**Background**

Care homes lose staff to back injuries from helping residents off chairs, and residents who could still walk stop doing so. They need a standing and walking assist robot. It adds the strength a seated person lacks, then goes along as a walker. A first series goes to trial homes and exhibitions.

**Goals**

- Lift with 650 N at the chest of a 100 kg user, and hold the whole user after a collapse.
- Carry the chest from 950 to 1,200 mm above the floor in 4 s, and at least 100 mm forward on the way.
- Fit trunks 900 to 1,150 mm round.
- Bear 490 N on one hand support, 300 N on the carer's handle and 500 N from a foot.
- Stay upright under the rated lift with a 200 N backward pull at the chest, and stay in place against 100 N.
- Let one carer lower the user without power or tools at 50 mm/s or less, even after an electrical fault.
- Offer user and carer each a stop that no single fault defeats.

**Constraints**

- Pass an 800 mm doorway. Base no longer than 1,000 mm. It must straddle a chair 450 mm wide.
- 70 kg at most.
- 24 V, no more than 450 W in steady work, and an eight-hour day away from the mains.
- Level indoor floors, wiped with disinfectant. ISO 13482 applies.
- 20 a year, at a build cost of €14,000 each, with €8,000 for all tooling.
- The maker is a small builder of rehabilitation aids. Its mill has three axes, and two fitters assemble each robot.

The designer's answer:

**Where the user's weight goes**

A person stands up by bringing the chest forward over the feet and then rising. A lifting column is the simplest machine, but it only goes up. With the chest some 600 mm behind it, its guides would also take 650 N × 0.6 m = 390 Nm. I choose a two-joint arm on a tower: a 380 mm link from a shoulder 615 mm above the floor, then an upright that reaches over to the chest. From the seated pose the chest can come about 140 mm forward by the time the link is level.

The chest gets at most 820 mm behind the base's front, and the rear wheels touch the floor at 752 mm or further back. The load therefore hangs up to 68 mm outside the wheels, and the robot's own weight must hold it down. Battery, drives and steel belong low and forward, and the arm should be light. That settles the materials: a welded steel base, a steel mast and an aluminium arm.

The base is a pair of 30 × 30 × 3 tubes 616 mm apart, bent down behind the rear cross tube so that the legs run low beside a chair. With a whole user hanging at full reach, the rear castors carry about 610 N each. At the rear cross tube that gives 610 N × 464 mm = 283 Nm, or about 115 MPa in S235.

**Two rams in the tower**

The link must hold 650 N × 0.38 m = 247 Nm, and the arm's own weight brings it to about 285 Nm. The upright needs 650 N × 0.215 m = 140 Nm. A reducer on the shoulder would need a ratio above 500 and a rating of 300 Nm, and two of that class would eat too far into €14,000. A ball screw pulling on a lever does the same with a small servo motor and one spur stage. The force is 0.64 Nm × 92/16 × 2π/0.005 m × 0.87 = 4.0 kN.

| | Lever, heaviest pose | Rated | Needed |
|---|---|---|---|
| Shoulder | 122 mm | 490 Nm | 285 Nm |
| Upright | 73 mm | 295 Nm | 140 Nm |

At the link's lowest pose the shoulder's margin is still 1.6. A collapsed user asks about 410 and 210 Nm, still inside the ratings.

A drive at the elbow would put a motor of 1.5 kg and its reducer beside the user's hands, where its weight would also hold the base down less. So both rams stand in the tower. The second pulls a bell crank on the shoulder shaft, and a tie rod inside the link carries its motion to the upright. Crank, rod, link and upright form a parallelogram, so the upright keeps its attitude while the first ram lifts. The price is a rod on a 38 mm arm. At the worst elbow angle that arm is 27.3 mm, and the rod carries 140 Nm / 0.0273 m = 5.1 kN. Its lined bushes then see 28 MPa, and about 90 at the drive's peak of 442 Nm, against the 140 they bear.

Both rams are built from the same kind of gear case, motor and gear pair. Their pieces differ only in the screw's length and a sleeve under the buffer, which keeps cost and spares down. Each case swings on trunnions between two 5 mm mast plates.

The shoulder shaft carries both rams and the load, about 5 kN. It turns in two 6205 bearings 133 mm apart. Half a user on one hand support adds 118 Nm of roll, or 0.9 kN a bearing. That makes 3.4 kN, and a whole user hanging makes 3.7, against a static rating of 7.8.

**What the user holds and wears**

The hand rail is a U cut from 15 mm aluminium plate. A bent tube would be lighter, but a hand closes round it, and over the elbow the link comes close underneath. There the plate is too deep to grip, and the hands go to the arms. The plate is caught under a ledge in front of the upright and rests on a bar behind it, so a load on the arms presses on metal and doesn't pry the screws. With 490 N on one end, the arm sees about 48 MPa where it starts to widen. I estimate 120 MPa near the upright and 10 mm of sag, both still to be tested.

A three-axis force sensor sits between upright and chest beam, above the rail, so it reads the lift alone. A whole user puts 981 N × 0.256 m = 251 Nm on it, against 500 rated. A catch screw through its bore holds the beam if it breaks.

The vest takes the lift through a steel plate and two straps into a belt, so the cloth's holes carry nothing.

**Covers without moulds**

Twenty robots a year can't pay for injection moulds, and €8,000 wouldn't buy the one for the tower's front. The large covers are formed from ABS sheet, which asks for 3° of draft and open shapes. Most of the arm's covers are printed in halves that screw together through its metal core. Plates of steel and aluminium are laser-cut. The gear cases, the upright, the chest beam and a few blocks are milled, all within three axes.

**Letting the user down**

A ball screw runs backwards under load, so each motor has a 2 Nm spring-applied brake. At the link's lowest pose a collapsed user asks 3.6 kN × 0.005 m / 2π / 5.75 = 0.50 Nm of it. A latched lever under the front opens both brakes through Bowden cables. The shoulder's sheath lies in a bow, because its ram swings as it works. The drivers short the motors, and I expect the link to sink at about 32 mm/s at the elbow. With a dead driver, the centrifugal governor on each motor would be all that is left, and it starts only at about 155 mm/s. So each motor's cable passes a relay behind the tray, whose break contacts short the windings. Both relays fall in with the contactors: without power, at a stop, or when the lever's sensor sees it move.

At 32 mm/s in the link's lowest pose, where the lever is 106 mm, a motor turns at 660 rpm, and 0.50 Nm takes 9.4 A. That is 35 W, or 0.13 Ω a phase, which the motor's maker has to confirm. The relay's contacts and leads add some 0.02 Ω, so with a dead driver I expect 32 × 0.15 / 0.13 = 37 mm/s.

That is the shoulder alone, and the lever frees the upright too. In its heaviest pose a collapsed user's 210 Nm on the 73 mm lever asks 0.40 Nm of its motor. That turns at 530 rpm and adds 22 mm/s at the chest. Before friction, the user then sinks at up to 32 + 22 = 54 mm/s, or 37 + 22 = 59 with the shoulder's driver dead.

Castors with an electric lock don't fit under legs this low. I use plain ones with parking tabs, and two electric feet that press on the floor with 150 N each.

Either stop button, on the tower or at the chest, opens two channels. Each channel drops a contactor and a torque-off input of both drivers, and the brakes fall in.

The harness climbs the mast, loops past the shoulder, runs inside the link and loops again at the elbow. No cable hangs outside the arm.

**Building it**

Welding moves the frame, so the mast's dowel holes are reamed through foot and floor plate together, after welding. The two rams and the arm are built on the bench. The left mast plate goes up first, the arm slides into its bearing housing and trunnions, and the right plate closes the mast. The large covers follow, with the side bulges last. Two thumb screws free a bulge, which tips out to bare the battery on the left or the drivers and main board on the right.

**Against the brief**

- Lift of 650 N, and holding a whole user: met at both drives throughout the travel. The arm as a whole is still to be load-tested.
- Chest height: met, 880 to 1,390 mm. Forward travel: met, 140 mm.
- Time: met by calculation. The rise takes 39° of link at 20°/s, about 2 s plus ramps.
- Trunk: met, the belt runs from 800 to 1,280 mm.
- Hand support, 490 N: to be tested at the rail's middle.
- Handle, 300 N: met, 39 MPa in the hoop at its sockets, against 110 for 6061-T4, and about 2 kN on each steel bush in its feet, or 25 MPa of shear.
- Foot, 500 N: met. If one of the pedal's arms took it all, at the front edge, it would see about 185 MPa against 355.
- Tipping: to be tested. I estimate a righting moment of 290 Nm, which stands a pull of about 225 N at the worst height. With a whole user hanging it is nearer 210.
- Staying in place: to be tested. 300 N on the feet at a friction of 0.5 holds 150 N, so with the parking tabs open the base slides before it tips.
- Lowering: missed by calculation in the heaviest pose, with 54 mm/s without power, and 59 with a dead driver, through its motor's relay. If driver and relay both fail, only the governors are left. They start at 3,200 rpm, which is about 155 mm/s at the elbow, and more if both axes run free, so a check of both relays at every start has to be added. The carer also has to kneel at the front, and the buyer has still to be asked about that. No robot lifts a resident until the lever draws the shoulder's brake alone, which leaves 32 and 37 mm/s, and the descent is measured at 50 mm/s or less with either driver dead. If the upright leans more than 13° forward, the elbow's stop then halts the link with the chest still above 950 mm, so the upright's brake needs a lever of its own, drawn afterwards. The model's lever still draws both.
- Stops: to be tested with faults put in. Both places have two channels. ISO 13482 and the covers' stand against disinfectant are still to be assessed.
- Doorway: met, 680 mm wide, and 789 with the front castors turned outward. Base length: met, 886 mm, and 910 with the rear castors trailing back. Chair: met, 518 mm clear at the least.
- Mass: 55 kg estimated, to be weighed. A fifth more would still pass.
- Power: met. The rated lift takes about 210 W at the motors, some 300 W with losses.
- Working day: to be tested. 302 Wh allows 38 W on average, and the draw of a day's lifts and standby has to be worked out against that.
- Cost and tooling: not costed, and both need quotes before release. One ram design for both joints, the formed and printed covers and the plain castors serve it.

I accept two more weak spots. The 50 mm rear wheels keep it on level floors, and a spare mast plate has to be reamed on its own frame.

design.py (build123d, millimetres) builds the pieces and their assembly, and ends with product, the parts list, where each made piece names the folder of its shop programs. Its other words: bodies: what moves as one, the first standing still; joins: how the copies of a body hold; joints: a tree, each at 0 in the pose drawn; stops: copies that meet at the end of a range; loops: pins that close a linkage; couples: gears, screws, belts and cables; followers: pushed along until they touch; rolls: how it runs on the floor; springs: their two ends; cables: drawn only; order: each copy with the way it comes from, and how far; show: about six seconds of the product at work; along: threaded on before the wire is fixed; bends: pressed aside as the other moves; carries: the load of its use; yearly: how many are made in a year; spec: the ratings, loads, sizes and flows of such a product; drives: what moves each axis; tools: tool points with their payload; unit: two parts of one bought reducer or screw; tolerances: datums, sizes and fits that matter, by piece. Part 1 of 5:

FILE: design.py
"""Standing and walking assist robot: a wheeled base, a tower and a two-joint arm that carries a rail and a vest."""
import math
from functools import cache

from build123d import *


# ---------------------------------------------------------------- skeleton (x rearward, y = 0 the middle plane, "right" is -y)
SHOULDER_X, SHOULDER_Z = 225, 615
LINK, LINK_ANGLE, LEAN = 380, 15, 7  # shoulder to elbow; the link above level; the upright forward of plumb
CHEST_X, CHEST_Z, VEST_TILT = 236, 402, 26  # the sling's pivot, from the elbow, across and along the upright
SHOULDER_RANGE, ELBOW_RANGE, SLING_RANGE, PEDAL_RANGE, RELEASE_RANGE = (-38, 40), (-49, 34), 50, 4, 5
ATTITUDE_RANGE = (-4, 38)  # the upright against the frame, which is the sum of shoulder and elbow
RIGHT, LEFT = HANDS = (-1, 1)

# ---------------------------------------------------------------- skin: outlines are corners (x, z, radius)
WALL, PRINT_WALL, DRAFT, SEAM, GLUE = 2.5, 2.4, 3, 0.5, 0.1
TOWER_HALF, TOWER_FOOT, ARCH_Z, TOWER_SEAM, TOWER_EDGE = 133.5, 143, 690, 66, 20
FACE_X, FACE_Z, FACE_R, CROWN_R = -30, 260, 2300, 700  # the front's foremost point, and its radii up and across
FRONT_FOOT, FRONT_SCREW_Y, FRONT_SCREW_Z = 158, 94, 174
FRONT_NOTCH = [(-92, 120), (-52, 178, 60), (52, 178, 60), (92, 120)]
TOWER_BACK = [(20, 110), (412, 110), (288, 672, 62), (200, 672, 60), (122, 738, 60), (98, 860), (20, 860)]
LINK_SLOT = [(198, 651), (158, 715), (375, 715), (375, 404), (320, 404), (240, 640)]
SIDE_WINDOW = [(88, 120), (300, 120), (300, 364, 20), (88, 364, 20)]
HUB_D, HUB_H = 68, 16
DIAL_Z, DIAL_TILT, DIAL_D, LENS_D, DIAL_DEPTH, DIAL_DRAFT = 695, 11, 154, 110, 10, 15
LED_R, LEDS, DIAL_SCREW_R, DIAL_GAP = 67, 6, 40, 4
BULGE = [(12, 100), (350, 100), (350, 270, 300), (298, 445, 200), (185, 546, 170), (12, 534, 55)]
BULGE_Y, BULGE_Z, BULGE_R, BULGE_EDGE = 268, 210, 1050, 14
BULGE_TIP, BULGE_TIP_Z, BULGE_RELIEF, BULGE_RELIEFS_Z = 7.5, 187, 6, (157, 180)  # it tips out to pass the hoop's foot, so its rim's lower ends are cut back
BOSS_X, BOSS_Z, BOSS_D, BOSS_Y = 264, 244, 124, 294
BASE_HALF, BASE_FOOT, BASE_FRONT, BASE_END, BASE_BACK, LEG_IN, BASE_EDGE, BASE_CORNER = 340, 26, -8, 797, 400, 280, 12, 52
BASE_TOP = [(-40, 0), (840, 0), (840, 72), (528, 72, 70), (335, 200, 170), (185, 204, 200), (62, 155, 60), (-40, 155)]
NOTCH_HALF, NOTCH_Z, HEM_Z = 170, 138, 103
BASE_HEM = [(-40, 0), (-40, HEM_Z), (306, HEM_Z, 110), (472, 0)]  # what is cut from the lower edge, at the front and at the tip
TIP_HEM = [(613, 0), (700, 54, 20), (840, 54), (840, 0)]
BASE_OPENING = [(11, -100), (11, -270, 12), (199, -270), (199, -297, 10), (329, -297, 10), (329, -270), (352, -270, 12), (352, -100)]
SKIRT = [(180, 28), (448, 28), (448, 50), (318, 136), (180, 136)]
HOOP_D, HOOP_WALL, HOOP_R, HOOP_X, HOOP_Z, HOOP_LEAN = 25, 3, 160, 97, 704, 6
HOOP_DROP, HOOP_BEND_R, HOOP_BEND, HOOP_END, HOOP_BOLTS = 40, 100, 42, 42, (9, 30)
FOOT_HALF, FOOT_Z, FOOT_EDGE = 17, (-10, 40), 6
GRIP_D, GRIP_FROM, GRIP_DROP = 36, 32, 12
RAIL_Z, RAIL_T, PAD_T, RAIL_W, RAIL_HALF, RAIL_FRONT, RAIL_END, RAIL_EDGE, PAD_EDGE = 139, 15, 23, 64, 273, -96, 298, 5, 12
LINK_HALF, LINK_TOP, LINK_BOTTOM, LINK_COVER_END, FORK_R, FORK_HALF = 45.5, 48, -40, 255, 32, 53
DRUM_R, DRUM_END, LINER_LIP, LINER_FOOT, LINER_SCREWS = 70, -118, (266, 521), (341, 404), [(274, 534), (266, 580)]  # what shuts the slot under the link
LINER_HALF = LINK_HALF + 2
HOOD_R, HOOD_END, HOOD_RIB, LIP_ANGLE, LIP_GAP, LIP_T, LIP_TOP, LIP_SCREWS = 57, 152, 4.5, 122, 1.5, 3, 88, [(56, 14), (82, 20)]  # what shuts the slot over the link
CROWN_LAP, CROWN_FOOT, CROWN_T, CROWN_SEAT, CROWN_PANEL, CROWN_SCREWS, STOP_SHARE = 14, 622, 4, 7, 3.5, [(92, 778), (92, 742)], 0.27  # what joins the shells at the top
STRIP_HALF, STRIP_T, STRIP_L, STRIP_SHARES = 16, 6, 130, (0.3, 0.46)  # and at the back
POST_FRONT, POST_BACK, POST_HALF, POST_EDGE, POST_TOP, ROD_SLOT_TOP = -57, 13, 28, 12, 276, 104  # the upright's cover
SHUTTER_L, SHUTTER_HALF, SHUTTER_T, SHUTTER_LUG, SHUTTER_TAIL, SHUTTER_OUT, SHUTTER_PLAY = 114, 33, 2, 28, 96, 38, 0.3  # slides over the fork's slot
SHUTTER_SPRING = dict(outer=8, wire=0.6, active_coils=72, free_length=56)
SPRING_Y, SPRING_Z, ANCHOR_X, ANCHOR_D, ANCHOR_NECK, ROD_SLOT_HALF, FLAP_T, FLAP_W, FLAP_Z = 35, 36, 345, 4, 2.8, 9.5, 1.5, 15.5, (42, 114)
LINK_PANEL, PANEL_GROOVE = ((88, 238), (-26, 24)), (1.2, 0.6)
HEAD_FOOT, HEAD_TOP, HEAD_HALF, BEAM_COVER_HALF, BEAM_COVER_FOOT, COLLAR_X, EAR_R, EAR_HALF = 281, 431, 43, 29, 373, 138, 30, 52
POD_BACK, POD_FOOT, POD_HALF, BUTTON_Y, BUTTONS_Z = 50, 300, 27, 12, (316, 337, 358)  # the input unit
STOP_X, STOP_WALL = 75, 3.5  # the user's own stop button, on the chest link's left side
CLOTH, VEST_GAP, STRAP_Z = 4, 32, 76  # the padded cloth; the vest's plate from its pivot; the shoulder straps above it
VEST_ROUND = [(48, 0), (150, 6), (50, 0), (48, 84), (66, 0), (46, 90), (50, 0), (60.4, 0)]  # the empty vest, drawn tight, from breast to spine: (length, 0) or (radius, angle)
WEBBING, WEBBING_T, BUCKLE_SPAN, BUCKLE_BAR, LOOP_TAIL, BELT_Z = 38, 2, 44, 5, 45, -162
BACK_LAYER, WEBBING_SEWN, SHOULDER_TAIL, BELT_TAIL, LIFT_STRAP_Y, ANCHOR_T, ANCHOR_BAR = 2.5, 60, 110, 90, 23, 4, -34

# ---------------------------------------------------------------- frame, castors and pedal
TUBE, TUBE_WALL, TRACK, FRAME_Z, LEG_Z = 30, 3, 308, 123, 41
TUBE_FRONT, KNEE_X, KNEE_ANGLE, KNEE_R, TUBE_END = 48, 330, 30, 90, 688
CROSS_X, FLOOR_T, FLOOR_X, FLOOR_HALF, TIP_T, HANGER_T, BRACKET_T = (70, 288), 4, (4, 368), 262, 12, 6, 4
FLOOR_Z = FRAME_Z + TUBE / 2 + FLOOR_T
FRONT_CASTOR = dict(x=70, top=FRAME_Z - TUBE / 2, d=100, trail=-28, wheel=14, body=17, stem=12, reach=45)
REAR_CASTOR = dict(x=771, top=LEG_Z + TUBE / 2, d=50, trail=-19, wheel=11, body=20, stem=12, reach=12)
PILLARS_X, SKIRT_SCREWS_X, BULGE_BLOCK_Y = (125, 255, 600), (215, 280), 200
PEDAL_X, PEDAL_Z, PEDAL_TILT, PEDAL_HALF, PEDAL_T, TREAD_HALF, TREAD_T, TREAD_EDGE, TREAD_GROOVE = -48, 21, 8, 158, 3, 169, 17, 6, 1.2
PEDAL_WEB, MAT_X, MAT_T = 100, 37, 2
PEDAL_PIVOT, PEDAL_STOP, PEDAL_EYE, PEDAL_FLAG = (122, 26), (157, 26), (194, 28.5), (204, 26)
SPRING_X, SPRING_D, SPRING_WIRE, SPRING_COILS, SPRING_L, SPRING_FREE = 110, 16, 1.6, 8, 40, 56
HANGER_Y = PEDAL_HALF - PEDAL_T - 0.5
RELEASE_X, RELEASE_Z, RELEASE_BAR, RELEASE_GRIP, SILL_X, SILL_HALF, SILL_H, SILL_T = 14, 113, 14, (55, 155), -16, 74, 40, 2
RELEASE_PIVOT, RELEASE_ARMS, ADJUSTER_H = (-88, 120), (54, 40), 22  # (y, z), and the arms of the two brake wires
SHEATH_RISES, SHEATH_BOW = (178, 230), (5, -30, 225)  # z of each sheath's first bend, and the bow of slack that the shoulder actuator's swing takes up
APRON_X, APRON_Y, LATCH_AT, LATCH_D, LATCH_STROKE, RELEASE_EYE_Y = RELEASE_X - 0.5 - HANGER_T, (-168, 50), (24, 118), 5, 5, 12
LOCK_X, LOCK_Y, LOCK_D, LOCK_L, LOCK_RAM, LOCK_STROKE, LOCK_PITCH, LOCK_FORCE = 251, 240, 40, 112, 20, 12, 26, 150  # the floor locks

# ---------------------------------------------------------------- mast and linkage
MAST_Y, MAST_T, MAST_FOOT_Y, MAST_BOLT_Y = 56, 5, 108, 90
MAST_X, MAST_BOLTS_X, MAST_DOWELS_X, MAST_DOWEL = (28, 335), (110, 180, 248), (145, 214), 8
MAST_SPACERS, SHELL_POSTS, SHELL_POST = [(45, 410), (178, 300), (276, 425)], [(160, 385), (262, 378), (152, 495), (77, 200), (322, 175)], 70
HOOP_BLOCK, HOOP_BUSH_D, HOOP_BUSH_SEAT = (25, 65, 45), 12, 6
SHAFT_D, SHAFT_SEAT, SHAFT_SHOULDER, SHAFT_END, HOUSING_SPIGOT, HOUSING_D, HOUSING_PCD, HOUSING_TOP = 28, 25, 59, 75.5, 58, 84, 72, 76
LINK_IN, LINK_T, LINK_OUT, LINK_FACED = 30, 12, 42, 41.5
SHIM_T, END_PLAY, ELBOW_FACE_D = 0.5, 0.2, 62
LEVER, LEVER_ANGLE = 124, 170  # the link's lever, from the link's own line
LINK_BLOCK, LINK_BLOCKS, BLOCK_PITCH, BLOCK_DOWEL = (40, 30), [(76, -9), (238, -9)], 26, 8
LINK_BOSSES, FORK_BOSSES = [(110, -14), (210, -14)], [(266, -14), (290, -18)]
CRANK, CRANK_ARM, CRANK_ANGLE, CRANK_IN, CRANK_T, CRANK_SEAT, TIE_T, TIE_H, TIE_BUSH = 38, 74, 180, 8, 6, 34, 15, 12, 14
CRANK_EAR, ELBOW_STOP_D, ELBOW_STOP_OVER, ELBOW_EYE_R, ELBOW_EYE_ANGLE = 14, 16, 4, 60, 198  # the stop lies 4 degrees past each end of the elbow's range
CRANK_PIN_D, CRANK_HEAD, CRANK_GRIP, CRANK_PIN_END, GROOVE_D, GROOVE_W = 12, (15, 3), 2 * (CRANK_IN + CRANK_T) + 0.5, 4.5, 11.5, 1.1  # the groove for a circlip DIN 471
PIN_D, PIN_SEAT, PIN_SHOULDER, PIN_END, ELBOW_SEAT, ELBOW_R, ELBOW_PCD, ELBOW_CAP_TOP = 22, 17, 31.5, 43.5, 40, 29, 50, 48
CORE_HALF, CORE_FRONT, CORE_BACK, CORE_TOP, CORE_WEB, CORE_SLOT, LEDGE_X, LEDGE_T = 22, -48, 8, 340, 5, 98, -86, 18
POST_BOSSES, SLEEVE_SCREW_Z, LEDGE_R = [(-10, 110), (-4, 70)], 230, 4.5
SEAT_X, SEAT_HALF, SEAT_T, SEAT_PLAY, RAIL_BLEND = (3, 31), 46, 20, 0.1, 70  # the bar that the rail's horns rest on, and the radius that joins them to it
SENSOR_X, SENSOR_D, SENSOR_H, BEAM_H, BEAM_HALF, STOP_R, TONGUE_T = -20, 70, 40, 32, 18, 19, 12
CATCH_L, CATCH_BORE, CATCH_SEAT, CATCH_GAP = 60, 13, 20, 0.3
PIN_GRIP, CLOTH_GRIP, EYELET_D, CHEST_PAD_T, EAR_RECESS = 65, CLOTH + WEBBING_T, 10, 8, 26
HEAD_BOSSES, YOKE_BOSSES = [(28, 396), (118, 396)], [(148, 396), (193, 396)]
FIT, PRESS, SEAT_OVER, UNDER, BOSS = 0.04, 0.04, 0.014, 0.02, 10  # a running fit's play; the interference of a press fit and of a bearing seat; reamers for dowel pins; the covers' screw bosses

# ---------------------------------------------------------------- actuators: z along the screw from the trunnions, the motor at -x
TRUNNIONS = [(110, 205), (290, 205)]
MODULE, PINION, GEAR, BACKLASH, LEAD = 1, 16, 92, 0.08, 5
MOTOR_X = -MODULE * (PINION + GEAR) / 2
CASE_HALF, CASE_BOTTOM, CASE_ROOM, MOTOR_Z, CASE_TOP, CASE_BOSS = 52, -37, -11, -3, 12, 22
THRUST_W, GEAR_Z, GEAR_W, LID_T, GUIDE_D, GUIDE_BORE, GUIDE_FOOT, GUIDE_TOP = 15.9, -26, 10, 2, 35, 30, 10, 262
GUIDE_BOSS, GUIDE_SPIGOT, GUIDE_SEAT, BUSH_L, BUFFER_T, PASSAGE = 46, 34, 31, 18, 4, 18
RETAINER_T, STOP_T, STOP_PAD_T, STOP_PIN, MAGNET_T, OVERTRAVEL, EYE_WASHER_T = 4, 4, 12, 10, 3, 1.5, 1.5
PULL_D, PULL_BORE, PULL_L, NUT_L, SAFETY_NUT_L, NUT_NOSE, SAFETY_NOSE, NUT_TO_EYE = 25, 20, 215, 52, 12, 12, 8, 306
LID_SCREWS = [(x, hand * y) for x, y in ((42, 42), (-80, 24)) for hand in HANDS]
GOVERNOR_D, GOVERNOR_H, GOVERNOR_FLANGE, GOVERNOR_PITCH, GOVERNOR_SPIGOT, SHAFT_FLAT = 50, 16, 3, 68, 28, 3.5
MOTOR_TORQUE, MOTOR_PEAK, MOTOR_RPM, EFFICIENCY = 0.64, 0.96, 3000, 0.87  # the peak is what the driver's 18 A give

# ---------------------------------------------------------------- electrics
BATTERY_X, BATTERY_Y, BATTERY_H, STRAP_T, STRAP_W, STRAP_FOOT = (118, 243), (140, 216), 170, 2, 30, 25
STRAP_X, STRAP_H, BATTERY_PAD_T = (BATTERY_X[0] - 1, BATTERY_X[1] + 1), BATTERY_H + 2, 3
TRAY_X, TRAY_Y, TRAY_OUT, TRAY_TOP, TRAY_T = (98, 264), 122, 215, 336, 4
MAIN_BOARD, MAIN_HOLES, MAIN_Z, BOARD_T, STANDOFF = (150, 72), (140, 62), 190, 1.6, 8
DRIVERS_X, DRIVER_Z, DRIVER_PITCH = (140, 222), 282, 94
RELAYS_X, RELAY_Z, RELAY_LEAD_Z = (138, 224), 190, 233  # behind the tray; their lead comes through it between the drivers
ENCODER_BOARD, ENCODER_HOLES, ENCODER_PLUG, DIAL_BOARD_D, DIAL_PLUG = (32, 20), 24, (0, 6), 148, (-20, 0)
HEAD_BOARD, HEAD_BOARD_AT, HEAD_HOLES = (32, 56), (-21, 286), [(-11, 0), (10, -21)]
HEAD_PLUGS = {"harness": (-6, 20), "stop cable": (9, 20), "sensor": (-7, -21), "buttons": (0, -12), "stop": (8, -3)}
PROBE_D, PROBE_GAP, PROBE_OUT = 5, 0.8, 2  # the small proximity sensors
PLUG_PITCH, PLUG_ROW = 19, 26  # the main board's sockets stand in two rows
PLUG_ROWS = [("supply", "contactors", "chest stop", "left lock", "right lock", "pedal", "release"), ("dial", "stop", "bus", "switch", "shoulder", "head", "elbow")]


# ---------------------------------------------------------------- drawing aids
def polar(r, degrees, centre=(0, 0)):
    return (centre[0] + r * math.cos(math.radians(degrees)), centre[1] + r * math.sin(math.radians(degrees)))


def tan(degrees):
    return math.tan(math.radians(degrees))


def side(y):
    """The plane for side views (x, z) at y; it looks toward -y."""
    return Plane.XZ.offset(-y)


def across(x):
    """The plane for front views (y, z) at x; it looks toward +x."""
    return Plane.YZ.offset(x)


def level(z):
    return Plane.XY.offset(z)


def at(x, y, z, way=(0, 0, 1)):
    """A place whose z looks along way: out of a hole, or toward a screw's head."""
    return Plane((x, y, z), z_dir=way).location


def flank(points, y, way=None):
    """Places at the side-view points (x, z) on the plane y, looking outward."""
    return [Plane((p[0], y, p[1]), x_dir=(1, 0, 0), z_dir=(0, way or math.copysign(1, y), 0)).location for p in points]


def ring_of(count, r, first=0, centre=(0, 0)):
    return [polar(r, first + 360 * k / count, centre) for k in range(count)]


DOWN = (0, 0, -1)
PITCH = {3: 0.5, 4: 0.7, 5: 0.8, 6: 1, 8: 1.25, 10: 1.5, 12: 1.75}
CLEAR = {3: 3.4, 4: 4.5, 5: 5.5, 6: 6.6, 8: 9, 10: 11, 12: 12.5}


def outline(corners, inset=0):
    """A face from corners (x, y, radius), with every edge moved in by inset."""
    points = [Vector(c[0], c[1]) for c in corners]
    hand = math.copysign(1, sum(a.cross(b).Z for a, b in zip(points, points[1:] + points[:1])))
    runs = []
    for k, corner in enumerate(corners):
        come, go = (points[k] - points[k - 1]).normalized(), (points[(k + 1) % len(points)] - points[k]).normalized()
        turn = math.atan2(come.cross(go).Z, come.dot(go))
        left = Vector(-come.Y - go.Y, come.X + go.X).normalized()
        tip = points[k] + left * (hand * inset / math.cos(turn / 2))
        radius = corner[2] - inset * hand * math.copysign(1, turn) if len(corner) > 2 and corner[2] else 0
        back = radius * math.tan(abs(turn) / 2)
        runs.append((tip - come * back, tip + left * math.copysign(radius / math.cos(turn / 2) - radius, turn), tip + go * back) if radius > 0 else (tip,))
    edges = []
    for last, run in zip(runs[-1:] + runs, runs):
        if (run[0] - last[-1]).length > 1e-6:
            edges.append(Edge.make_line(last[-1], run[0]))
        if len(run) == 3:
            edges.append(Edge.make_three_point_arc(*run))
    face = Face(Wire(edges))
    return face if face.normal_at().Z > 0 else -face


def rectangle(x, y, radius=0):
    return [(x[0], y[0], radius), (x[1], y[0], radius), (x[1], y[1], radius), (x[0], y[1], radius)]


def belt(circles):
    """The face inside a belt that runs anticlockwise round circles (x, y, r); with a negative r it runs inside of that one."""
    normals = []
    for a, b in zip(circles, circles[1:] + circles[:1]):
        normals.append(math.degrees(math.atan2(b[1] - a[1], b[0] - a[0]) - math.acos((a[2] - b[2]) / math.dist(a[:2], b[:2]))))
    edges = []
    for k, (a, b) in enumerate(zip(circles, circles[1:] + circles[:1])):
        turn = (normals[k] - normals[k - 1]) % 360 - 360 * (a[2] < 0)
        edges.append(Edge.make_three_point_arc(*(polar(a[2], normals[k - 1] + turn * f, a) for f in (0, 0.5, 1))))
        edges.append(Edge.make_line(polar(a[2], normals[k], a), polar(b[2], normals[k], b)))
    return Face(Wire(edges))


def sharp_corners(face):
    edges = face.outer_wire().order_edges()
    corners = [b @ 0 for a, b in zip([edges[-1], *edges], edges) if (a % 1).get_angle(b % 0) > 5]
    return [v for v in face.vertices() if any((Vector(v) - corner).length < 1e-4 for corner in corners)]


def band(runs, thickness):
    """The section of a strap whose middle line leaves the origin along x; runs are (length, 0) or (radius, angle to the left)."""
    place, sides = Location(), ([], [])
    for size, angle in runs:
        centre = Pos(0, math.copysign(size, angle))
        stations = [place * centre * Rot(0, 0, angle * f) * centre.inverse() for f in (0, 0.5, 1)] if angle else [place, place * Pos(size, 0)]
        for edges, hand in zip(sides, HANDS):
            edges.append((Edge.make_three_point_arc if angle else Edge.make_line)(*((station * Pos(0, hand * thickness / 2)).position for station in stations)))
        place = stations[-1]
    return Face(Wire([*sides[0], *sides[1], *(Edge.make_line(sides[0][k] @ t, sides[1][k] @ t) for k, t in ((0, 0), (-1, 1)))]))


def pad(plane, shape, depth, mode=Mode.ADD, inset=0):
    """Extrudes a face, or an outline of corners, from a plane."""
    extrude(plane * (outline(shape, inset) if isinstance(shape, list) else shape), amount=depth, dir=plane.z_dir, mode=mode)


def pocket(plane, shape, depth):
    pad(plane, shape, depth, Mode.SUBTRACT)


def revolved(profile):
    """A solid about z through (r, z, chamfer)."""
    points = []
    for k, p in enumerate(profile):
        here = Vector(p[0], p[1])
        near = [Vector(*profile[n % len(profile)][:2]) for n in (k - 1, k + 1)]
        points += [here + (q - here).normalized() * p[2] for q in near] if len(p) > 2 else [here]
    return Solid.revolve(Plane.XZ * outline([(p.X, p.Y) for p in points]), 360, Axis.Z)


def turned(profile):
    with BuildPart() as piece:
        add(revolved(profile))
    return piece.part


def sleeve(outside, bore, length, chamfer=0.5, start=0):
    return turned([(bore / 2, start, chamfer), (outside / 2, start, chamfer), (outside / 2, start + length, chamfer), (bore / 2, start + length, chamfer)])


def sink(places, profile, mode=Mode.SUBTRACT):
    """A round feature (r, z) at each place."""
    tool = revolved([(0, profile[0][1]), *profile, (0, profile[-1][1])])
    add([place * tool for place in places], mode=mode)


def holes(places, d, depth):
    sink(places, [(d / 2, 0), (d / 2, -depth)])


def studs(places, d, height):
    sink(places, [(d / 2, 0), (d / 2, height)], Mode.ADD)


def seats(places, d, depth, chamfer=0.5):
    """Reamed or bored, with a lead-in."""
    sink(places, [(d / 2 + chamfer, 0), (d / 2, -chamfer), (d / 2, -depth)])


def tapped(places, d, depth):
    """A blind thread, drilled three pitches deeper."""
    core = (d - PITCH[d]) / 2
    sink(places, [(d / 2, 0), (d / 2, -depth), (core, -depth), (core, -depth - 3 * PITCH[d])])


def countersunk(places, d, depth):
    sink(places, [(1.12 * d, 0), (CLEAR[d] / 2, CLEAR[d] / 2 - 1.12 * d), (CLEAR[d] / 2, -depth)])


def keep(x=(-2000, 2000), y=(-2000, 2000), z=(-2000, 2000), mode=Mode.INTERSECT):
    """Trims the piece in hand to a box; cut and block take away and add that box."""
    add(Solid.make_box(abs(x[1] - x[0]), abs(y[1] - y[0]), abs(z[1] - z[0]), Plane((min(x), min(y), min(z)))), mode=mode)


def cut(**box):
    keep(**box, mode=Mode.SUBTRACT)


def block(**box):
    keep(**box, mode=Mode.ADD)


def handed(piece, hand):
    """A piece drawn for the right side, or its mirror image."""
    if hand == RIGHT:
        return piece
    with BuildPart() as other:
        add(piece)
        mirror(about=Plane.XZ, mode=Mode.REPLACE)
    return other.part


def slab(corners, half, edge, inset=0):
    """A side view's outline, half to each side of the middle plane, with rounded edges."""
    with BuildPart() as body:
        pad(side(half - inset), corners, 2 * (half - inset), inset=inset)
        fillet([e for e in body.edges() if abs(abs(e.center().Y) - half + inset) < 1e-3], edge - inset)
    return body.part


def angle_section(a, b, t, radius, turn=90):
    """A bent section: leg a lies along +x on y = 0 and leg b rises from the outer corner at the origin."""
    tip, inner = polar(b, 180 - turn), (t * tan(turn / 2), t)
    return [(a, 0), (a, t), (*inner, radius), polar(t, 90 - turn, tip), tip, (0, 0, radius + t)]


def spot(place, x=0, y=0, z=0):
    """Where a point of a placed piece lies in the product."""
    return [round(v, 4) for v in (place * Pos(x, y, z)).position]


# ---------------------------------------------------------------- where the links lie
SHOULDER = Pos(SHOULDER_X, 0, SHOULDER_Z) * Rot(0, -LINK_ANGLE, 0)
ELBOW = SHOULDER * Pos(LINK, 0, 0) * Rot(0, LINK_ANGLE - LEAN, 0)
SLING = ELBOW * Pos(CHEST_X, 0, CHEST_Z) * Rot(0, LEAN + VEST_TILT, 0)
DIAL = Pos(FACE_X + FACE_R - math.sqrt(FACE_R**2 - (DIAL_Z - FACE_Z) ** 2), 0, DIAL_Z) * Rot(0, DIAL_TILT - 90, 0)  # its z looks out of the front
HOOP = Pos(HOOP_X, 0, HOOP_Z) * Rot(0, HOOP_LEAN, 0)
PEDAL = Pos(PEDAL_X, 0, PEDAL_Z) * Rot(0, -PEDAL_TILT, 0)
LIP = Pos(SHOULDER_X, 0, SHOULDER_Z) * Rot(0, -LIP_ANGLE, 0)  # its x runs out from the shoulder, its z into the tower
LEVER_EYE, CRANK_EYE, TIE_EYE = polar(LEVER, LEVER_ANGLE), polar(CRANK_ARM, CRANK_ANGLE), polar(CRANK, 90 + LINK_ANGLE - LEAN)
EYES = [spot(SHOULDER, x, 0, z) for x, z in (LEVER_EYE, CRANK_EYE)]
# The shoulder's motor stands ahead of its screw, the elbow's behind it.
ACTUATORS = [Pos(x, 0, z) * Rot(0, math.degrees(math.atan2(eye[0] - x, eye[2] - z)), 0) * Rot(0, 0, turn) for (x, z), eye, turn in zip(TRUNNIONS, EYES, (0, 180))]


def linkage(k, angle):
    """The height of an actuator's nut, and its lever about the shoulder, when the link (0) or the upright (1) is raised by angle."""
    foot = Vector(TRUNNIONS[k]) - Vector(SHOULDER_X, SHOULDER_Z)
    eye = Vector((LEVER_EYE, CRANK_EYE)[k]).rotate(Axis.Z, LINK_ANGLE + angle)
    return (eye - foot).length - NUT_TO_EYE, eye.cross((eye - foot).normalized()).length


NUTS = [place * Pos(0, 0, linkage(k, 0)[0]) for k, place in enumerate(ACTUATORS)]
# The elbow's actuator sets the upright's attitude. Just past each end of a nut's stroke is a limit switch, and just past that a hard stop.
STROKES = [[linkage(k, end)[0] for end in ends[::-1]] for k, ends in enumerate((SHOULDER_RANGE, ATTITUDE_RANGE))]
SWITCHES_Z = [[round(end + NUT_L + MAGNET_T / 2 + way * OVERTRAVEL, 1) for end, way in zip(stroke, (-1, 1))] for stroke in STROKES]
SCREW_TOPS = [round(high + NUT_L + NUT_NOSE + 2 * OVERTRAVEL) for _, high in STROKES]
BUFFERS_Z = [GUIDE_FOOT, round(STROKES[1][0] - 2 * OVERTRAVEL - BUFFER_T)]
HOOP_KNEE = polar(HOOP_BEND_R, -HOOP_BEND, (-HOOP_BEND_R, -HOOP_DROP))
HOOP_TIP = polar(HOOP_END, -90 - HOOP_BEND, HOOP_KNEE)
HOOP_FOOT = HOOP * Pos(HOOP_TIP[0], 0, HOOP_TIP[1]) * Rot(0, HOOP_BEND, 0)  # its z runs up the tube
HOOP_POSTS = [spot(HOOP_FOOT, z=z)[::2] for z in HOOP_BOLTS]


# ---------------------------------------------------------------- bodies of the formed covers; with an inset, the room inside them
def arch(inset):
    half = TOWER_HALF - inset
    return outline([(-half, TOWER_FOOT - 40), (half, TOWER_FOOT - 40), (half, ARCH_Z + half, half), (-half, ARCH_Z + half, half)])


@cache
def front_body(inset):
    over = 20
    with BuildPart() as body:
        with BuildSketch(across(TOWER_SEAM + over)):
            add(arch(inset - over * tan(DRAFT)))
        extrude(amount=-140, taper=DRAFT)
        with BuildPart(mode=Mode.INTERSECT):
            with BuildSketch(Plane((FACE_X + FACE_R, 0, FACE_Z), x_dir=(1, 0, 0), z_dir=(0, 0, 1)).rotated((0, -6, 0))):
                with BuildLine():
                    crown = Spline(*(polar(CROWN_R - inset, a, (CROWN_R - FACE_R, 0)) for a in range(165, 196, 3)))
                    Polyline(crown @ 0, (250 - FACE_R, (crown @ 0).Y), (250 - FACE_R, (crown @ 1).Y), crown @ 1)
                make_face()
            revolve(axis=Axis((FACE_X + FACE_R, 0, FACE_Z), (0, 1, 0)), revolution_arc=24)
        face = body.faces().sort_by(Axis.X)[0]
        fillet([e for e in face.edges() if e.center().Z > TOWER_FOOT], TOWER_EDGE - inset)
        floor = DIAL_D / 2 + SEAM
        dish = outline([(-20, -DIAL_DEPTH), (floor, -DIAL_DEPTH, 1), (floor + 30 * tan(DIAL_DRAFT), 30 - DIAL_DEPTH), (-20, 30 - DIAL_DEPTH)], -inset)
        add(DIAL * Rot(0, 0, 180) * Solid.revolve(Plane.XZ * dish.split(Plane.YZ), 360, Axis.Z), mode=Mode.SUBTRACT)
        face = max((f for f in body.faces() if f.inner_wires()), key=lambda f: f.area)
        fillet(face.inner_wires()[0].edges(), 4 - inset)
    return body.part


@cache
def tower_body(inset):
    over = 20
    with BuildPart() as body:
        with BuildSketch(side(over)):
            add(outline(TOWER_BACK, inset - over * tan(DRAFT)))
        extrude(amount=TOWER_HALF + 2 * over, taper=DRAFT)
        with BuildSketch(across(0)):
            add(arch(inset))
        extrude(amount=500, mode=Mode.INTERSECT)
        sides = [f for f in body.faces() if abs(f.normal_at().Y + 1) < 1e-6 or f.geom_type == GeomType.CYLINDER and f.center().Z > ARCH_Z + 30 and f.center().X < 80]
        rims = [e for f in sides for e in f.edges()]
        fillet([e for e in rims if rims.count(e) == 1 and e.center().X > TOWER_SEAM and e.center().Z > TOWER_FOOT and e.center().Y < over - 1], TOWER_EDGE - inset)
    return body.part


@cache
def bulge_body(inset):
    over = 20
    with BuildPart() as body:
        with BuildSketch(side(over - TOWER_HALF)):
            add(outline(BULGE, inset - over * tan(DRAFT)))
        extrude(amount=160, taper=DRAFT)
        with BuildSketch(across(0)):
            with Locations((BULGE_R - BULGE_Y, BULGE_Z)):
                Circle(BULGE_R - inset)
        extrude(amount=400, mode=Mode.INTERSECT)
        fillet([e for e in body.faces().sort_by(Axis.Y)[0].edges() if e.center().Z > TOWER_FOOT], BULGE_EDGE - inset)
        with BuildPart() as boss:
            with BuildSketch(side(60 - BOSS_Y)):
                with Locations((BOSS_X, BOSS_Z)):
                    Circle(BOSS_D / 2 - inset + 30 * tan(DRAFT))
            extrude(amount=60 - inset, taper=DRAFT)
            fillet(boss.faces().sort_by(Axis.Y)[0].edges(), 10 - inset)
    return body.part


@cache
def base_body(inset):
    over = 20
    plan = [(BASE_FRONT, -100), (BASE_FRONT, -BASE_HALF, BASE_CORNER), (BASE_END, -BASE_HALF, 26), (BASE_END, -LEG_IN, 26), (BASE_BACK, -LEG_IN, 20), (BASE_BACK, -100)]
    with BuildPart() as body:
        for rise in (-over, 195):
            with BuildSketch(level(BASE_FOOT + rise)):
                add(outline(plan, inset + rise * tan(DRAFT)))
        loft(ruled=True)
        with BuildSketch(side(0)):
            add(outline(BASE_TOP, inset))
        extrude(amount=400, mode=Mode.INTERSECT)
        rims = [e for f in body.faces() if f.normal_at().Z > 0.5 for e in f.edges()]
        fillet([e for e in rims if rims.count(e) == 1 and e.center().Y < -TOWER_HALF], BASE_EDGE - inset)
    return body.part


def face_point(y, z, inset=0):
    """The place on the tower's front at y and z, looking outward."""
    crown = math.asin(y / CROWN_R)
    rise = math.asin((z - FACE_Z) / (FACE_R - CROWN_R * (1 - math.cos(crown))))
    way = Vector(-math.cos(crown) * math.cos(rise), math.sin(crown), math.cos(crown) * math.sin(rise))
    return Plane(Vector(FACE_X + FACE_R - (z - FACE_Z) / math.tan(rise), y, z) - way * inset, z_dir=way).location


def back_wall(wall, share):
    """The place on the seam of one of the tower's rear walls, a share of the way along it; x looks outward, z along the wall."""
    a, b = (Vector(p[0], 0, p[1]) for p in TOWER_BACK[wall : wall + 2])
    return Plane(a + (b - a) * share, x_dir=(b - a).cross(Vector(0, -1, 0)), z_dir=b - a).location


def back_point(wall, share, y):
    """The place on that wall at y, looking outward."""
    return back_wall(wall, share) * at(-abs(y) * tan(DRAFT), y, 0, (1, math.copysign(tan(DRAFT), y), 0))


def behind_seam(half, thickness):
    """The section of a strip that lies inside a rear wall, across its seam."""
    ridge = [(-WALL - abs(y) * tan(DRAFT), y) for y in (-half, 0, half)]
    return ridge + [(x - thickness, y) for x, y in ridge[::-1]]


FRONT_SCREWS = [face_point(hand * FRONT_SCREW_Y, FRONT_SCREW_Z) for hand in HANDS]
STOP_BUTTON, MAIN_SWITCH, CHARGE_SOCKET = back_point(4, STOP_SHARE, 32), back_point(1, 0.62, 88), back_point(1, 0.53, 88)
TOP_SCREWS, BACK_SCREWS = [back_point(4, STOP_SHARE, y) for y in (-36, -8, 8)], [back_point(1, share, hand * 9) for share in STRIP_SHARES for hand in HANDS]
SEAM_STRIP = back_wall(1, sum(STRIP_SHARES) / 2)
LEDS_AT = ring_of(LEDS, LED_R)
DIAL_SCREWS = ring_of(3, DIAL_SCREW_R, 60)


# ---------------------------------------------------------------- formed covers
def make_front_shell():
    with BuildPart() as shell:
        add(front_body(0))
        keep(x=(-100, TOWER_SEAM), z=(FRONT_FOOT, 900))
        add(front_body(WALL), mode=Mode.SUBTRACT)
        pocket(across(-50), FRONT_NOTCH, 60)
        holes([place * Pos(0, 0, 1) * Rot(0, 0, 30) for place in FRONT_SCREWS], CLEAR[4], 6)
        holes([DIAL * Pos(x, y, 1 - DIAL_DEPTH) for x, y in LEDS_AT], 9, 5)
        holes([DIAL * Pos(x, y, 1 - DIAL_DEPTH) for x, y in DIAL_SCREWS], CLEAR[3], 5)
        for hand in HANDS:
            holes(flank(HOOP_POSTS, hand * (TOWER_HALF + 1)), 12.5, 8)
    return shell.part


def make_side_shell(hand):
    with BuildPart() as shell:
        add(tower_body(0))
        keep(x=(TOWER_SEAM + SEAM, 500), y=(-200, -SEAM / 2), z=(TOWER_FOOT, 900))
        add(tower_body(WALL), mode=Mode.SUBTRACT)
        pocket(side(0), LINK_SLOT, LINER_HALF)
        pocket(side(10 - TOWER_HALF), SIDE_WINDOW, 20)
        holes(flank(SHELL_POSTS, -TOWER_HALF), CLEAR[5], WALL)
        if hand == LEFT:
            mirror(about=Plane.XZ, mode=Mode.REPLACE)
            holes([place * Pos(0, 0, 1) for place in (STOP_BUTTON, MAIN_SWITCH, CHARGE_SOCKET)], 22.5, 5)
        holes([place * Pos(0, 0, 1) for place in TOP_SCREWS + BACK_SCREWS if hand * place.position.Y > 0], 4, 5)
    return shell.part


def make_crown_frame():
    """Stands on the mast's horns. Its arch lies under the seam of all three shells; both side shells are screwed to its seat, which carries the stop button"""
    front, fit, half, wall = TOWER_SEAM - CROWN_LAP, WALL + 0.2, MAST_Y - 0.1, Plane(back_wall(4, STOP_SHARE))
    with BuildPart() as frame:
        pad(wall.offset(-46), behind_seam(half, 80), 66)
        pocket(wall.offset(-46), [(x - CROWN_SEAT, y) for x, y in behind_seam(half - CROWN_SEAT, 80)], 66 - CROWN_T)
        pocket(wall.offset(-46), rectangle((-20, 0), (CROWN_SEAT - half, half - CROWN_SEAT)), 24)
        pad(across(front), arch(fit + 2) - outline([(-108, 0), (108, 0), (108, 726, 60), (52, 778), (-52, 778), (-108, 726, 60)]), CROWN_T)
        pad(across(TOWER_SEAM), arch(fit) - arch(fit + CROWN_T), CROWN_LAP)
        with BuildPart():
            with BuildSketch(across(TOWER_SEAM)):
                add(arch(fit))
            extrude(amount=-CROWN_LAP, taper=DRAFT + 1)
            pocket(across(front), arch(fit + CROWN_T), CROWN_LAP)
        keep(x=(front, 200), z=(CROWN_FOOT, 900))
        sink([STOP_BUTTON * Pos(0, 0, -WALL)], [(11.25, 1), (11.25, -CROWN_PANEL), (15.5, -CROWN_PANEL), (15.5, -CROWN_SEAT - 1)])
        holes(TOP_SCREWS, 2.8, WALL + CROWN_SEAT + 1)
        for hand in HANDS:
            holes(flank(CROWN_SCREWS, hand * MAST_Y), 2.8, CROWN_SEAT + 1)
    return frame.part


def make_seam_strip():
    """Both side shells are screwed to it under the slot"""
    with BuildPart() as strip:
        pad(level(-STRIP_L / 2), behind_seam(STRIP_HALF, STRIP_T), STRIP_L)
        holes([SEAM_STRIP.inverse() * place for place in BACK_SCREWS], 2.8, WALL + STRIP_T + 1)
    return strip.part


BULGE_RELIEFS = [rectangle((x - 15, x + 15), (TOWER_FOOT - 15, z)) for (x, _), z in zip(BULGE[:2], BULGE_RELIEFS_Z)]


def make_bulge(hand):
    with BuildPart() as shell:
        add(bulge_body(0))
        keep(y=(-400, -TOWER_HALF - SEAM), z=(TOWER_FOOT, 900))
        add(bulge_body(WALL), mode=Mode.SUBTRACT)
        for relief in BULGE_RELIEFS:
            pocket(side(-TOWER_HALF), relief, BULGE_RELIEF)
    return handed(shell.part, hand)


def make_base_cover(hand):
    with BuildPart() as shell:
        add(base_body(0))
        keep(y=(-400, -TOWER_HALF - SEAM), z=(BASE_FOOT, 300))
        add(base_body(WALL), mode=Mode.SUBTRACT)
        pocket(side(-TRACK), BASE_HEM, 50)
        cut(x=(-40, 100), y=(-TRACK, 0), z=(0, HEM_Z))
        pocket(side(0), TIP_HEM, 400)
        cut(x=(-40, 30), y=(-NOTCH_HALF, 0), z=(0, NOTCH_Z))
        pocket(level(NOTCH_Z), BASE_OPENING, 100)
    return handed(shell.part, hand)


def make_pillar(x):
    """Glued under the base cover, and screwed to the frame from below"""
    foot = (FRAME_Z if x < KNEE_X else LEG_Z) + TUBE / 2
    with BuildPart() as pillar:
        pad(level(foot), rectangle((x - 12, x + 12), (-8, 8), 3), 80)
        pad(side(20), BASE_TOP, 40, Mode.INTERSECT, WALL + GLUE)
        holes([at(x, 0, foot, DOWN)], 2.8, 11)
    return pillar.part


def bulge_block_place(hand, rear):
    wall = BULGE[rear][0] + (-1) ** rear * ((BULGE_BLOCK_Y - TOWER_HALF) * tan(DRAFT) + WALL / math.cos(math.radians(DRAFT)))
    return Pos(wall, hand * BULGE_BLOCK_Y, FLOOR_Z) * Rot(0, 0, 180 * rear - hand * DRAFT * (-1) ** rear) * Pos(9, 0, 0)


BULGE_BLOCKS = [bulge_block_place(hand, rear) for hand in HANDS for rear in (0, 1)]


def make_bulge_block():
    """Glued inside the bulge; its brass insert takes a thumb screw from under the floor plate"""
    with BuildPart() as piece:
        pad(level(0), [(-9, -20), (9, -10, 4), (9, 10, 4), (-9, 20)], 24)
        holes([at(0, 0, 0, DOWN)], 5, 10)
    return piece.part


def make_hub_cap():
    return turned([(0, 0), (HUB_D / 2, 0), (HUB_D / 2 - 2, HUB_H - 8), (HUB_D / 2 - 5, HUB_H - 3), (HUB_D / 2 - 11, HUB_H), (8, HUB_H), (5, HUB_H - 2), (0, HUB_H - 2)])


def make_skirt(hand):
    inner, thick = TRACK + TUBE / 2, 7
    front = SKIRT[0][0]
    with BuildPart() as skirt:
        pad(level(0), [(500, -inner), (500, -inner - thick), (front, -inner - thick, 22), (front, 4 - TRACK), (front + 4, 4 - TRACK), (front + 4, -inner, 14)], 200)
        pad(side(0), SKIRT, 400, Mode.INTERSECT)
        cut(x=(0, front + 20), z=(FRAME_Z - TUBE / 2 - 2, 200))
        sink(flank([(x, FRAME_Z) for x in SKIRT_SCREWS_X], -inner - thick), [(3.5, 0), (3.5, -3), (CLEAR[3] / 2, -3), (CLEAR[3] / 2, -thick)])
    return handed(skirt.part, hand)


# ---------------------------------------------------------------- dial and hoop
def make_light_ring():
    step = LENS_D / 2 - 4
    return turned([(step, -DIAL_DEPTH, 0.5), (DIAL_D / 2, -DIAL_DEPTH, 1), (DIAL_D / 2 + DIAL_DEPTH * tan(DIAL_DRAFT), 0, 1.5), (LENS_D / 2 + 0.2, 0, 0.5), (LENS_D / 2 + 0.2, -4), (step, -4)])


def make_dial_face():
    r, pilot = LENS_D / 2, LENS_D / 2 - 4.2
    with BuildPart() as face:
        with BuildSketch(Plane.XZ):
            with BuildLine():
                Polyline((0, 4), (0, -DIAL_DEPTH), (pilot - 0.5, -DIAL_DEPTH), (pilot, 0.5 - DIAL_DEPTH), (pilot, -4), (r, -4), (r, 0))
                TangentArc((0, 4), (r, 0), tangent=(1, 0))
            make_face()
        revolve(axis=Axis.Z)
        holes([at(x, y, -DIAL_DEPTH, DOWN) for x, y in DIAL_SCREWS], 2.3, 9)
    return face.part


def make_dial_board():
    with BuildPart() as board:
        Cylinder(DIAL_BOARD_D / 2, BOARD_T, align=(Align.CENTER, Align.CENTER, Align.MIN))
        with Locations(*DIAL_SCREWS):
            Hole(1.6)
    return board.part


def hoop_leg(hand):
    knee = polar(HOOP_BEND_R, -HOOP_BEND / 2, (-HOOP_BEND_R, -HOOP_DROP))
    tip, start, middle, end, top = (Vector(x, hand * HOOP_R, z) for x, z in (HOOP_TIP, HOOP_KNEE, knee, (0, -HOOP_DROP), (0, 0)))
    return [Edge.make_line(tip, start), Edge.make_three_point_arc(start, middle, end), Edge.make_line(end, top)]


def make_hoop():
    path = Wire([*hoop_leg(RIGHT), Edge.make_three_point_arc((0, -HOOP_R, 0), (0, 0, HOOP_R), (0, HOOP_R, 0)), *hoop_leg(LEFT)])
    with BuildPart() as hoop:
        with BuildSketch(Plane(path @ 0, x_dir=(0, 1, 0), z_dir=path % 0)):
            Circle(HOOP_D / 2)
            Circle(HOOP_D / 2 - HOOP_WALL, mode=Mode.SUBTRACT)
        sweep(path=path)
        for hand in HANDS:
            holes(flank([polar(z, 90 - HOOP_BEND, HOOP_TIP) for z in HOOP_BOLTS], hand * (HOOP_R + HOOP_D)), CLEAR[6], 2 * HOOP_D)
    return hoop.part


def make_grip():
    with BuildPart() as grip:
        with BuildSketch() as section:
            with Locations((0, -HOOP_R)):
                Circle(GRIP_D / 2)
                Circle(HOOP_D / 2, mode=Mode.SUBTRACT)
        extrude(amount=-GRIP_DROP)
        revolve(section.sketch, axis=-Axis.X, revolution_arc=90 - GRIP_FROM)
    return grip.part


FOOT_BASE = TOWER_HALF - HOOP_R
FOOT_SECTION = [(-FOOT_HALF, FOOT_BASE, 8), (FOOT_HALF, FOOT_BASE, 8), (FOOT_HALF, FOOT_HALF, 12), (-FOOT_HALF, FOOT_HALF, 12)]
FOOT_SOCKET, FOOT_BOLTS, FOOT_SET_Z = HOOP_D + 0.6, [(0, z) for z in HOOP_BOLTS], 30
HOOP_BUSH_Y = MAST_Y + MAST_T + HOOP_BLOCK[1] - HOOP_BUSH_SEAT


def make_hoop_foot():
    """A loose socket for the coated tube's end, whose play two set screws take up; y looks outward from the tube's axis."""
    with BuildPart() as foot:
        pad(level(FOOT_Z[0]), FOOT_SECTION, FOOT_Z[1] - FOOT_Z[0])
        fillet(foot.edges().group_by(Axis.Z)[0], FOOT_EDGE)
        seats([at(0, 0, FOOT_Z[1])], FOOT_SOCKET, FOOT_Z[1], 1)
        holes([at(way * FOOT_HALF, 0, FOOT_SET_Z, (way, 0, 0)) for way in (-1, 1)], 5, FOOT_HALF)  # M5
        holes(flank(FOOT_BOLTS, FOOT_BASE), CLEAR[6], 50)
        holes(flank(FOOT_BOLTS, FOOT_BASE), HOOP_BUSH_D, HOOP_BUSH_SEAT)
    return foot.part


def make_hoop_bush():
    """Passes through the front shell, and carries the foot's shear into the block"""
    return sleeve(HOOP_BUSH_D - 2 * FIT, CLEAR[6], TOWER_HALF + HOOP_BUSH_SEAT - HOOP_BUSH_Y, 0.3)


def make_hoop_block():
    """Carries a foot on the mast; y looks outward"""
    half, bolts = HOOP_BLOCK[1] / 2, [(0, z - sum(HOOP_BOLTS) / 2) for z in HOOP_BOLTS]
    with BuildPart() as piece:
        Box(*HOOP_BLOCK)
        tapped(flank(bolts, -half), 8, 18)
        tapped(flank(bolts, half), 6, HOOP_BUSH_SEAT + 15)
        holes(flank(bolts, half), HOOP_BUSH_D, HOOP_BUSH_SEAT)
    return piece.part


# ---------------------------------------------------------------- welded base frame
ANKLE_X = KNEE_X + (FRAME_Z - LEG_Z) / tan(KNEE_ANGLE)
TRAY_SCREWS = [(x, 12 - TRAY_OUT) for x in (TRAY_X[0] + 10, TRAY_X[1] - 10)]
STRAP_SCREWS = [(x, sum(BATTERY_Y) / 2) for x in (STRAP_X[0] - 16, STRAP_X[1] + 16)]

SPRING_SEAT = FLOOR_Z - FLOOR_T - SPRING_L
SPRINGS = [(SPRING_X, hand * (PEDAL_HALF - PEDAL_T / 2)) for hand in HANDS]
GLANDS = [(140, hand * 238) for hand in HANDS]
ADJUSTERS = [(RELEASE_X + PEDAL_T / 2, RELEASE_PIVOT[0] + arm) for arm in RELEASE_ARMS]
RELEASE_EYE = (RELEASE_X + PEDAL_T / 2, RELEASE_EYE_Y)
LOCK_SCREWS = [point for hand in HANDS for point in ring_of(2, LOCK_PITCH / 2, 0, (LOCK_X, hand * LOCK_Y))]
SILL_SCREWS = [(RELEASE_X, hand * (SILL_HALF - 9)) for hand in HANDS]


def bracket_place(hand):
    """The outer corner of a front bracket, its x pointing away from the shell; and the bracket's bend."""
    plane = Plane(face_point(hand * FRONT_SCREW_Y, FRONT_SCREW_Z, WALL))
    way, rise = plane.z_dir, math.degrees(math.asin(plane.z_dir.Z))
    inward = Vector(-way.X, -way.Y, 0).normalized()
    height = plane.origin.Z - FLOOR_Z
    return Plane(plane.origin - Vector(0, 0, height) - inward * height * tan(rise), x_dir=inward).location, 90 + rise, math.hypot(height, height * tan(rise))


BRACKETS, (_, BRACKET_BEND, BRACKET_HOLE) = [bracket_place(hand)[0] for hand in HANDS], bracket_place(LEFT)
BRACKET_HOLES = (38, 56)
BRACKET_SCREWS = [place * Pos(x, 0, 0) for place in BRACKETS for x in BRACKET_HOLES]


def box_section(plane, w, h, wall, radius):
    return plane * (outline(rectangle((-w / 2, w / 2), (-h / 2, h / 2), radius)) - outline(rectangle((-w / 2, w / 2), (-h / 2, h / 2), radius), wall))


def make_side_tube():
    with BuildPart() as tube:
        with BuildLine(Plane.XZ):
            FilletPolyline((TUBE_FRONT, FRAME_Z), (KNEE_X, FRAME_Z), (ANKLE_X, LEG_Z), (TUBE_END, LEG_Z), radius=KNEE_R)
        sweep(box_section(Plane((TUBE_FRONT, 0, FRAME_Z), x_dir=(0, 1, 0), z_dir=(1, 0, 0)), TUBE, TUBE, TUBE_WALL, 4))
        holes([at(FRONT_CASTOR["x"], 0, FRAME_Z + TUBE / 2)], 18, TUBE)
        holes([at(x, 0, (FRAME_Z if x < KNEE_X else LEG_Z) + TUBE / 2) for x in PILLARS_X], CLEAR[4], TUBE)
        holes(flank([(x, FRAME_Z) for x in SKIRT_SCREWS_X], TUBE / 2), 3, TUBE)  # M3
    return tube.part


def make_cross_tube():
    with BuildPart() as tube:
        extrude(box_section(Plane.XZ, TUBE, TUBE, TUBE_WALL, 4), amount=TRACK - TUBE / 2, both=True)
    return tube.part


def make_castor_sleeve():
    """Chamfered for welds that are dressed flush."""
    return turned([(6.1, 0, 0.3), (8.95, 0, 1.5), (8.95, TUBE, 1.5), (6.1, TUBE, 0.3)])


def make_tip_plate():
    root = TUBE_END - REAR_CASTOR["x"]
    half = [(root - 48, 11, 3), (root, 11), (root + 20, 15, 20), (15, 15, 14)]
    with BuildPart() as plate:
        pad(level(0), [(x, -y, *r) for x, y, *r in half] + half[::-1], TIP_T)
        Hole(REAR_CASTOR["stem"] / 2)  # M12
    return plate.part


def make_floor_plate():
    with BuildPart() as plate:
        with BuildSketch(level(FLOOR_Z - FLOOR_T)):
            add(outline(rectangle(FLOOR_X, (-FLOOR_HALF, FLOOR_HALF), 20)))
            add(outline(rectangle((95, 263), (-46, 46), 12)), mode=Mode.SUBTRACT)
            for hand in HANDS:
                add(outline(rectangle((122, 240), (hand * 150, hand * 204), 12)), mode=Mode.SUBTRACT)
                add(outline(rectangle((166, 224), (hand * 226, hand * 250), 11)), mode=Mode.SUBTRACT)
        extrude(amount=FLOOR_T)
        for hand in HANDS:
            holes([at(x, hand * MAST_BOLT_Y, FLOOR_Z) for x in MAST_BOLTS_X], CLEAR[10], FLOOR_T)
            holes([at(x, hand * MAST_BOLT_Y, FLOOR_Z) for x in MAST_DOWELS_X], MAST_DOWEL, FLOOR_T)
        holes([at(x, y, FLOOR_Z) for x, y in TRAY_SCREWS + STRAP_SCREWS + SILL_SCREWS] + BRACKET_SCREWS, 4, FLOOR_T)  # M4
        holes([at(x, y, FLOOR_Z) for x, y in SPRINGS + ADJUSTERS], 6, FLOOR_T)  # M6
        holes([at(x, y, FLOOR_Z) for x, y in GLANDS], 16, FLOOR_T)  # M16 x 1.5
        holes([at(*RELEASE_EYE, FLOOR_Z)], PROBE_D, FLOOR_T)  # M5 x 0.5
        holes([at(x, y, FLOOR_Z) for x, y in LOCK_SCREWS], CLEAR[6], FLOOR_T)
        holes(BULGE_BLOCKS, CLEAR[4], FLOOR_T)
    return plate.part


def make_front_bracket():
    with BuildPart() as bracket:
        pad(side(10), angle_section(66, BRACKET_HOLE + 9, BRACKET_T, BRACKET_T, BRACKET_BEND), 20)
        holes([at(x, 0, BRACKET_T) for x in BRACKET_HOLES], CLEAR[4], BRACKET_T)
        x, z = polar(BRACKET_HOLE, 180 - BRACKET_BEND)
        out = polar(1, 270 - BRACKET_BEND)
        holes([at(x, 0, z, (out[0], 0, out[1]))], 4, BRACKET_T)  # M4
    return bracket.part


# ---------------------------------------------------------------- sill, and the lever that lowers the user without power
def make_sill():
    """Shuts the notch in the front shell."""
    with BuildPart() as sill:
        pad(side(SILL_HALF), angle_section(MAST_X[0] - 2 - SILL_X, SILL_H, SILL_T, SILL_T), 2 * SILL_HALF)
        for points, d in (SILL_SCREWS, CLEAR[4]), (ADJUSTERS, CLEAR[6]), ([RELEASE_EYE], CLEAR[PROBE_D]):
            holes([at(x - SILL_X, y, SILL_T) for x, y in points], d, SILL_T)
    return sill.part


def make_release_lug():
    """Welded under the floor plate's front edge as an apron; it carries the lever's pin and latch, and guards its wires and horns."""
    (right, left), top = APRON_Y, FLOOR_Z - FLOOR_T
    with BuildPart() as lug:
        pad(across(0), [(right, top), (right, HEM_Z, 4), (left, HEM_Z, 10), (left, top)], HANGER_T)
        pocket(across(0), rectangle((-SILL_HALF, RELEASE_EYE_Y + 6), (top - 4, top + 4), 2), HANGER_T)  # clears the screws' tips
        holes([at(HANGER_T, y, z, (1, 0, 0)) for y, z in (RELEASE_PIVOT, LATCH_AT)], 8, HANGER_T)  # reamed; M8 x 1
    return lug.part


def make_release_lever():
    """Unlatched and pushed down by its grip, away from the floor plate, it draws both brake wires; a toe that lifts it only presses its horn on the plate. The tail's horn ends the stroke"""
    (y, z), low, high = RELEASE_PIVOT, RELEASE_Z - RELEASE_BAR / 2, RELEASE_Z + RELEASE_BAR / 2
    top, root, tip = FLOOR_Z - FLOOR_T, APRON_Y[1], RELEASE_GRIP[1] - 2
    flag = top - PROBE_OUT - PROBE_GAP
    tail = [tuple(Vector(y, z) + Vector(-reach, top - z).rotate(Axis.Z, RELEASE_RANGE))[:2] for reach in (42, 52)]
    with BuildPart() as lever:
        pad(across(RELEASE_X), [
            (y - 54, z - 6, 5), (y, low, 20), (tip, low, 2), (tip, high, 2), (root - 2, high, 6), (root - 6, top), (root - 16, top), (root - 18, flag),
            (RELEASE_EYE_Y - 10, flag, 2), (RELEASE_EYE_Y - 20, z + 8, 5), (y + 24, z + 8, 5), (y + 14, z + 13, 5), (y - 40, z + 11, 2), *tail,
        ], PEDAL_T)
        holes([at(RELEASE_X, y, z, (-1, 0, 0))], 8, PEDAL_T)
        holes([at(RELEASE_X, *LATCH_AT, (-1, 0, 0))], CLEAR[LATCH_D], PEDAL_T)
        holes([at(RELEASE_X, y + arm, z, (-1, 0, 0)) for arm in RELEASE_ARMS], 4, PEDAL_T)  # for the wires' Z nipples
    return lever.part


def make_latch_body():
    """Bought; a spring in it pushes the pin into the lever. z looks out of the apron."""
    with BuildPart() as body:
        pad(level(0), hexagon(10), 12)
        studs([at(0, 0, -HANGER_T)], 8, HANGER_T)
        Hole(LATCH_D / 2 + FIT)
        holes([at(0, 0, 4 + LATCH_STROKE)], 7, 2 + LATCH_STROKE)
    return body.part


def make_latch_pin():
    r, tip = LATCH_D / 2, -HANGER_T - LATCH_STROKE
    return turned([(0, tip), (r, tip, 0.5), (r, 2), (3.4, 2), (3.4, 4), (r, 4), (r, 12.2), (7, 12.2), (7, 17), (10.5, 19), (10.5, 23, 1), (0, 23)])


def make_release_grip():
    bar = rectangle((RELEASE_X, RELEASE_X + PEDAL_T), (RELEASE_Z - RELEASE_BAR / 2, RELEASE_Z + RELEASE_BAR / 2))
    with BuildPart() as grip:
        pad(side(RELEASE_GRIP[1]), bar, RELEASE_GRIP[1] - RELEASE_GRIP[0], inset=-2)
        fillet(grip.edges().filter_by(Axis.Y), 2)
        pocket(side(RELEASE_GRIP[1] - 2), bar, RELEASE_GRIP[1])
    return grip.part


def make_cable_adjuster():
    """Bought; the sheath stands in its head."""
    return turned([(1.25, -SILL_T - FLOOR_T - 2), (3, -SILL_T - FLOOR_T - 2, 0.5), (3, ADJUSTER_H - 4), (4.5, ADJUSTER_H - 4), (4.5, ADJUSTER_H + 6, 0.5), (2.6, ADJUSTER_H + 6), (2.6, ADJUSTER_H), (1.25, ADJUSTER_H)])


# ---------------------------------------------------------------- pedal
def pedal_point(point):
    return spot(PEDAL, point[0], 0, point[1])[::2]


TREAD_SCREWS = [(0, -100), (0, 100)]
TREAD_PLAN = [(36, -TREAD_HALF, 8), (36, TREAD_HALF, 8), (-30, TREAD_HALF, 20), (-44, 0, 900), (-30, -TREAD_HALF, 20)]
TREAD_GROOVES = [rectangle((x - 2, x + 2), (22 - TREAD_HALF, TREAD_HALF - 22), 2) for x in (-18, -6, 6, 18)]
TREAD_RELIEFS = [(rectangle((x, 46), (hand * (PEDAL_HALF - 6.5), hand * (PEDAL_HALF + 0.5)), 3.5), depth) for x, depth in ((-26, 14.6), (20, TREAD_T)) for hand in HANDS]  # for the pedal's arms


def make_pedal_hanger():
    """Welded under the front cross tube"""
    top, (x, z) = FRAME_Z - TUBE / 2, pedal_point(PEDAL_EYE)
    with BuildPart() as hanger:
        pad(side(HANGER_T / 2), [(CROSS_X[0] - 11, top), (CROSS_X[0] - 14, z - 28, 10), (x + 12, z - 14, 10), (x + 12, z + 12, 10), (CROSS_X[0] + 30, z + 12, 10), (CROSS_X[0] + 11, top - 8, 6), (CROSS_X[0] + 11, top)], HANGER_T)
        for point, d in (PEDAL_PIVOT, 8), (PEDAL_STOP, 8 - UNDER), (PEDAL_EYE, 8):  # pin, stop pin, M8 x 1 for the sensor
            holes(flank([pedal_point(point)], HANGER_T / 2), d, HANGER_T)
    return hanger.part
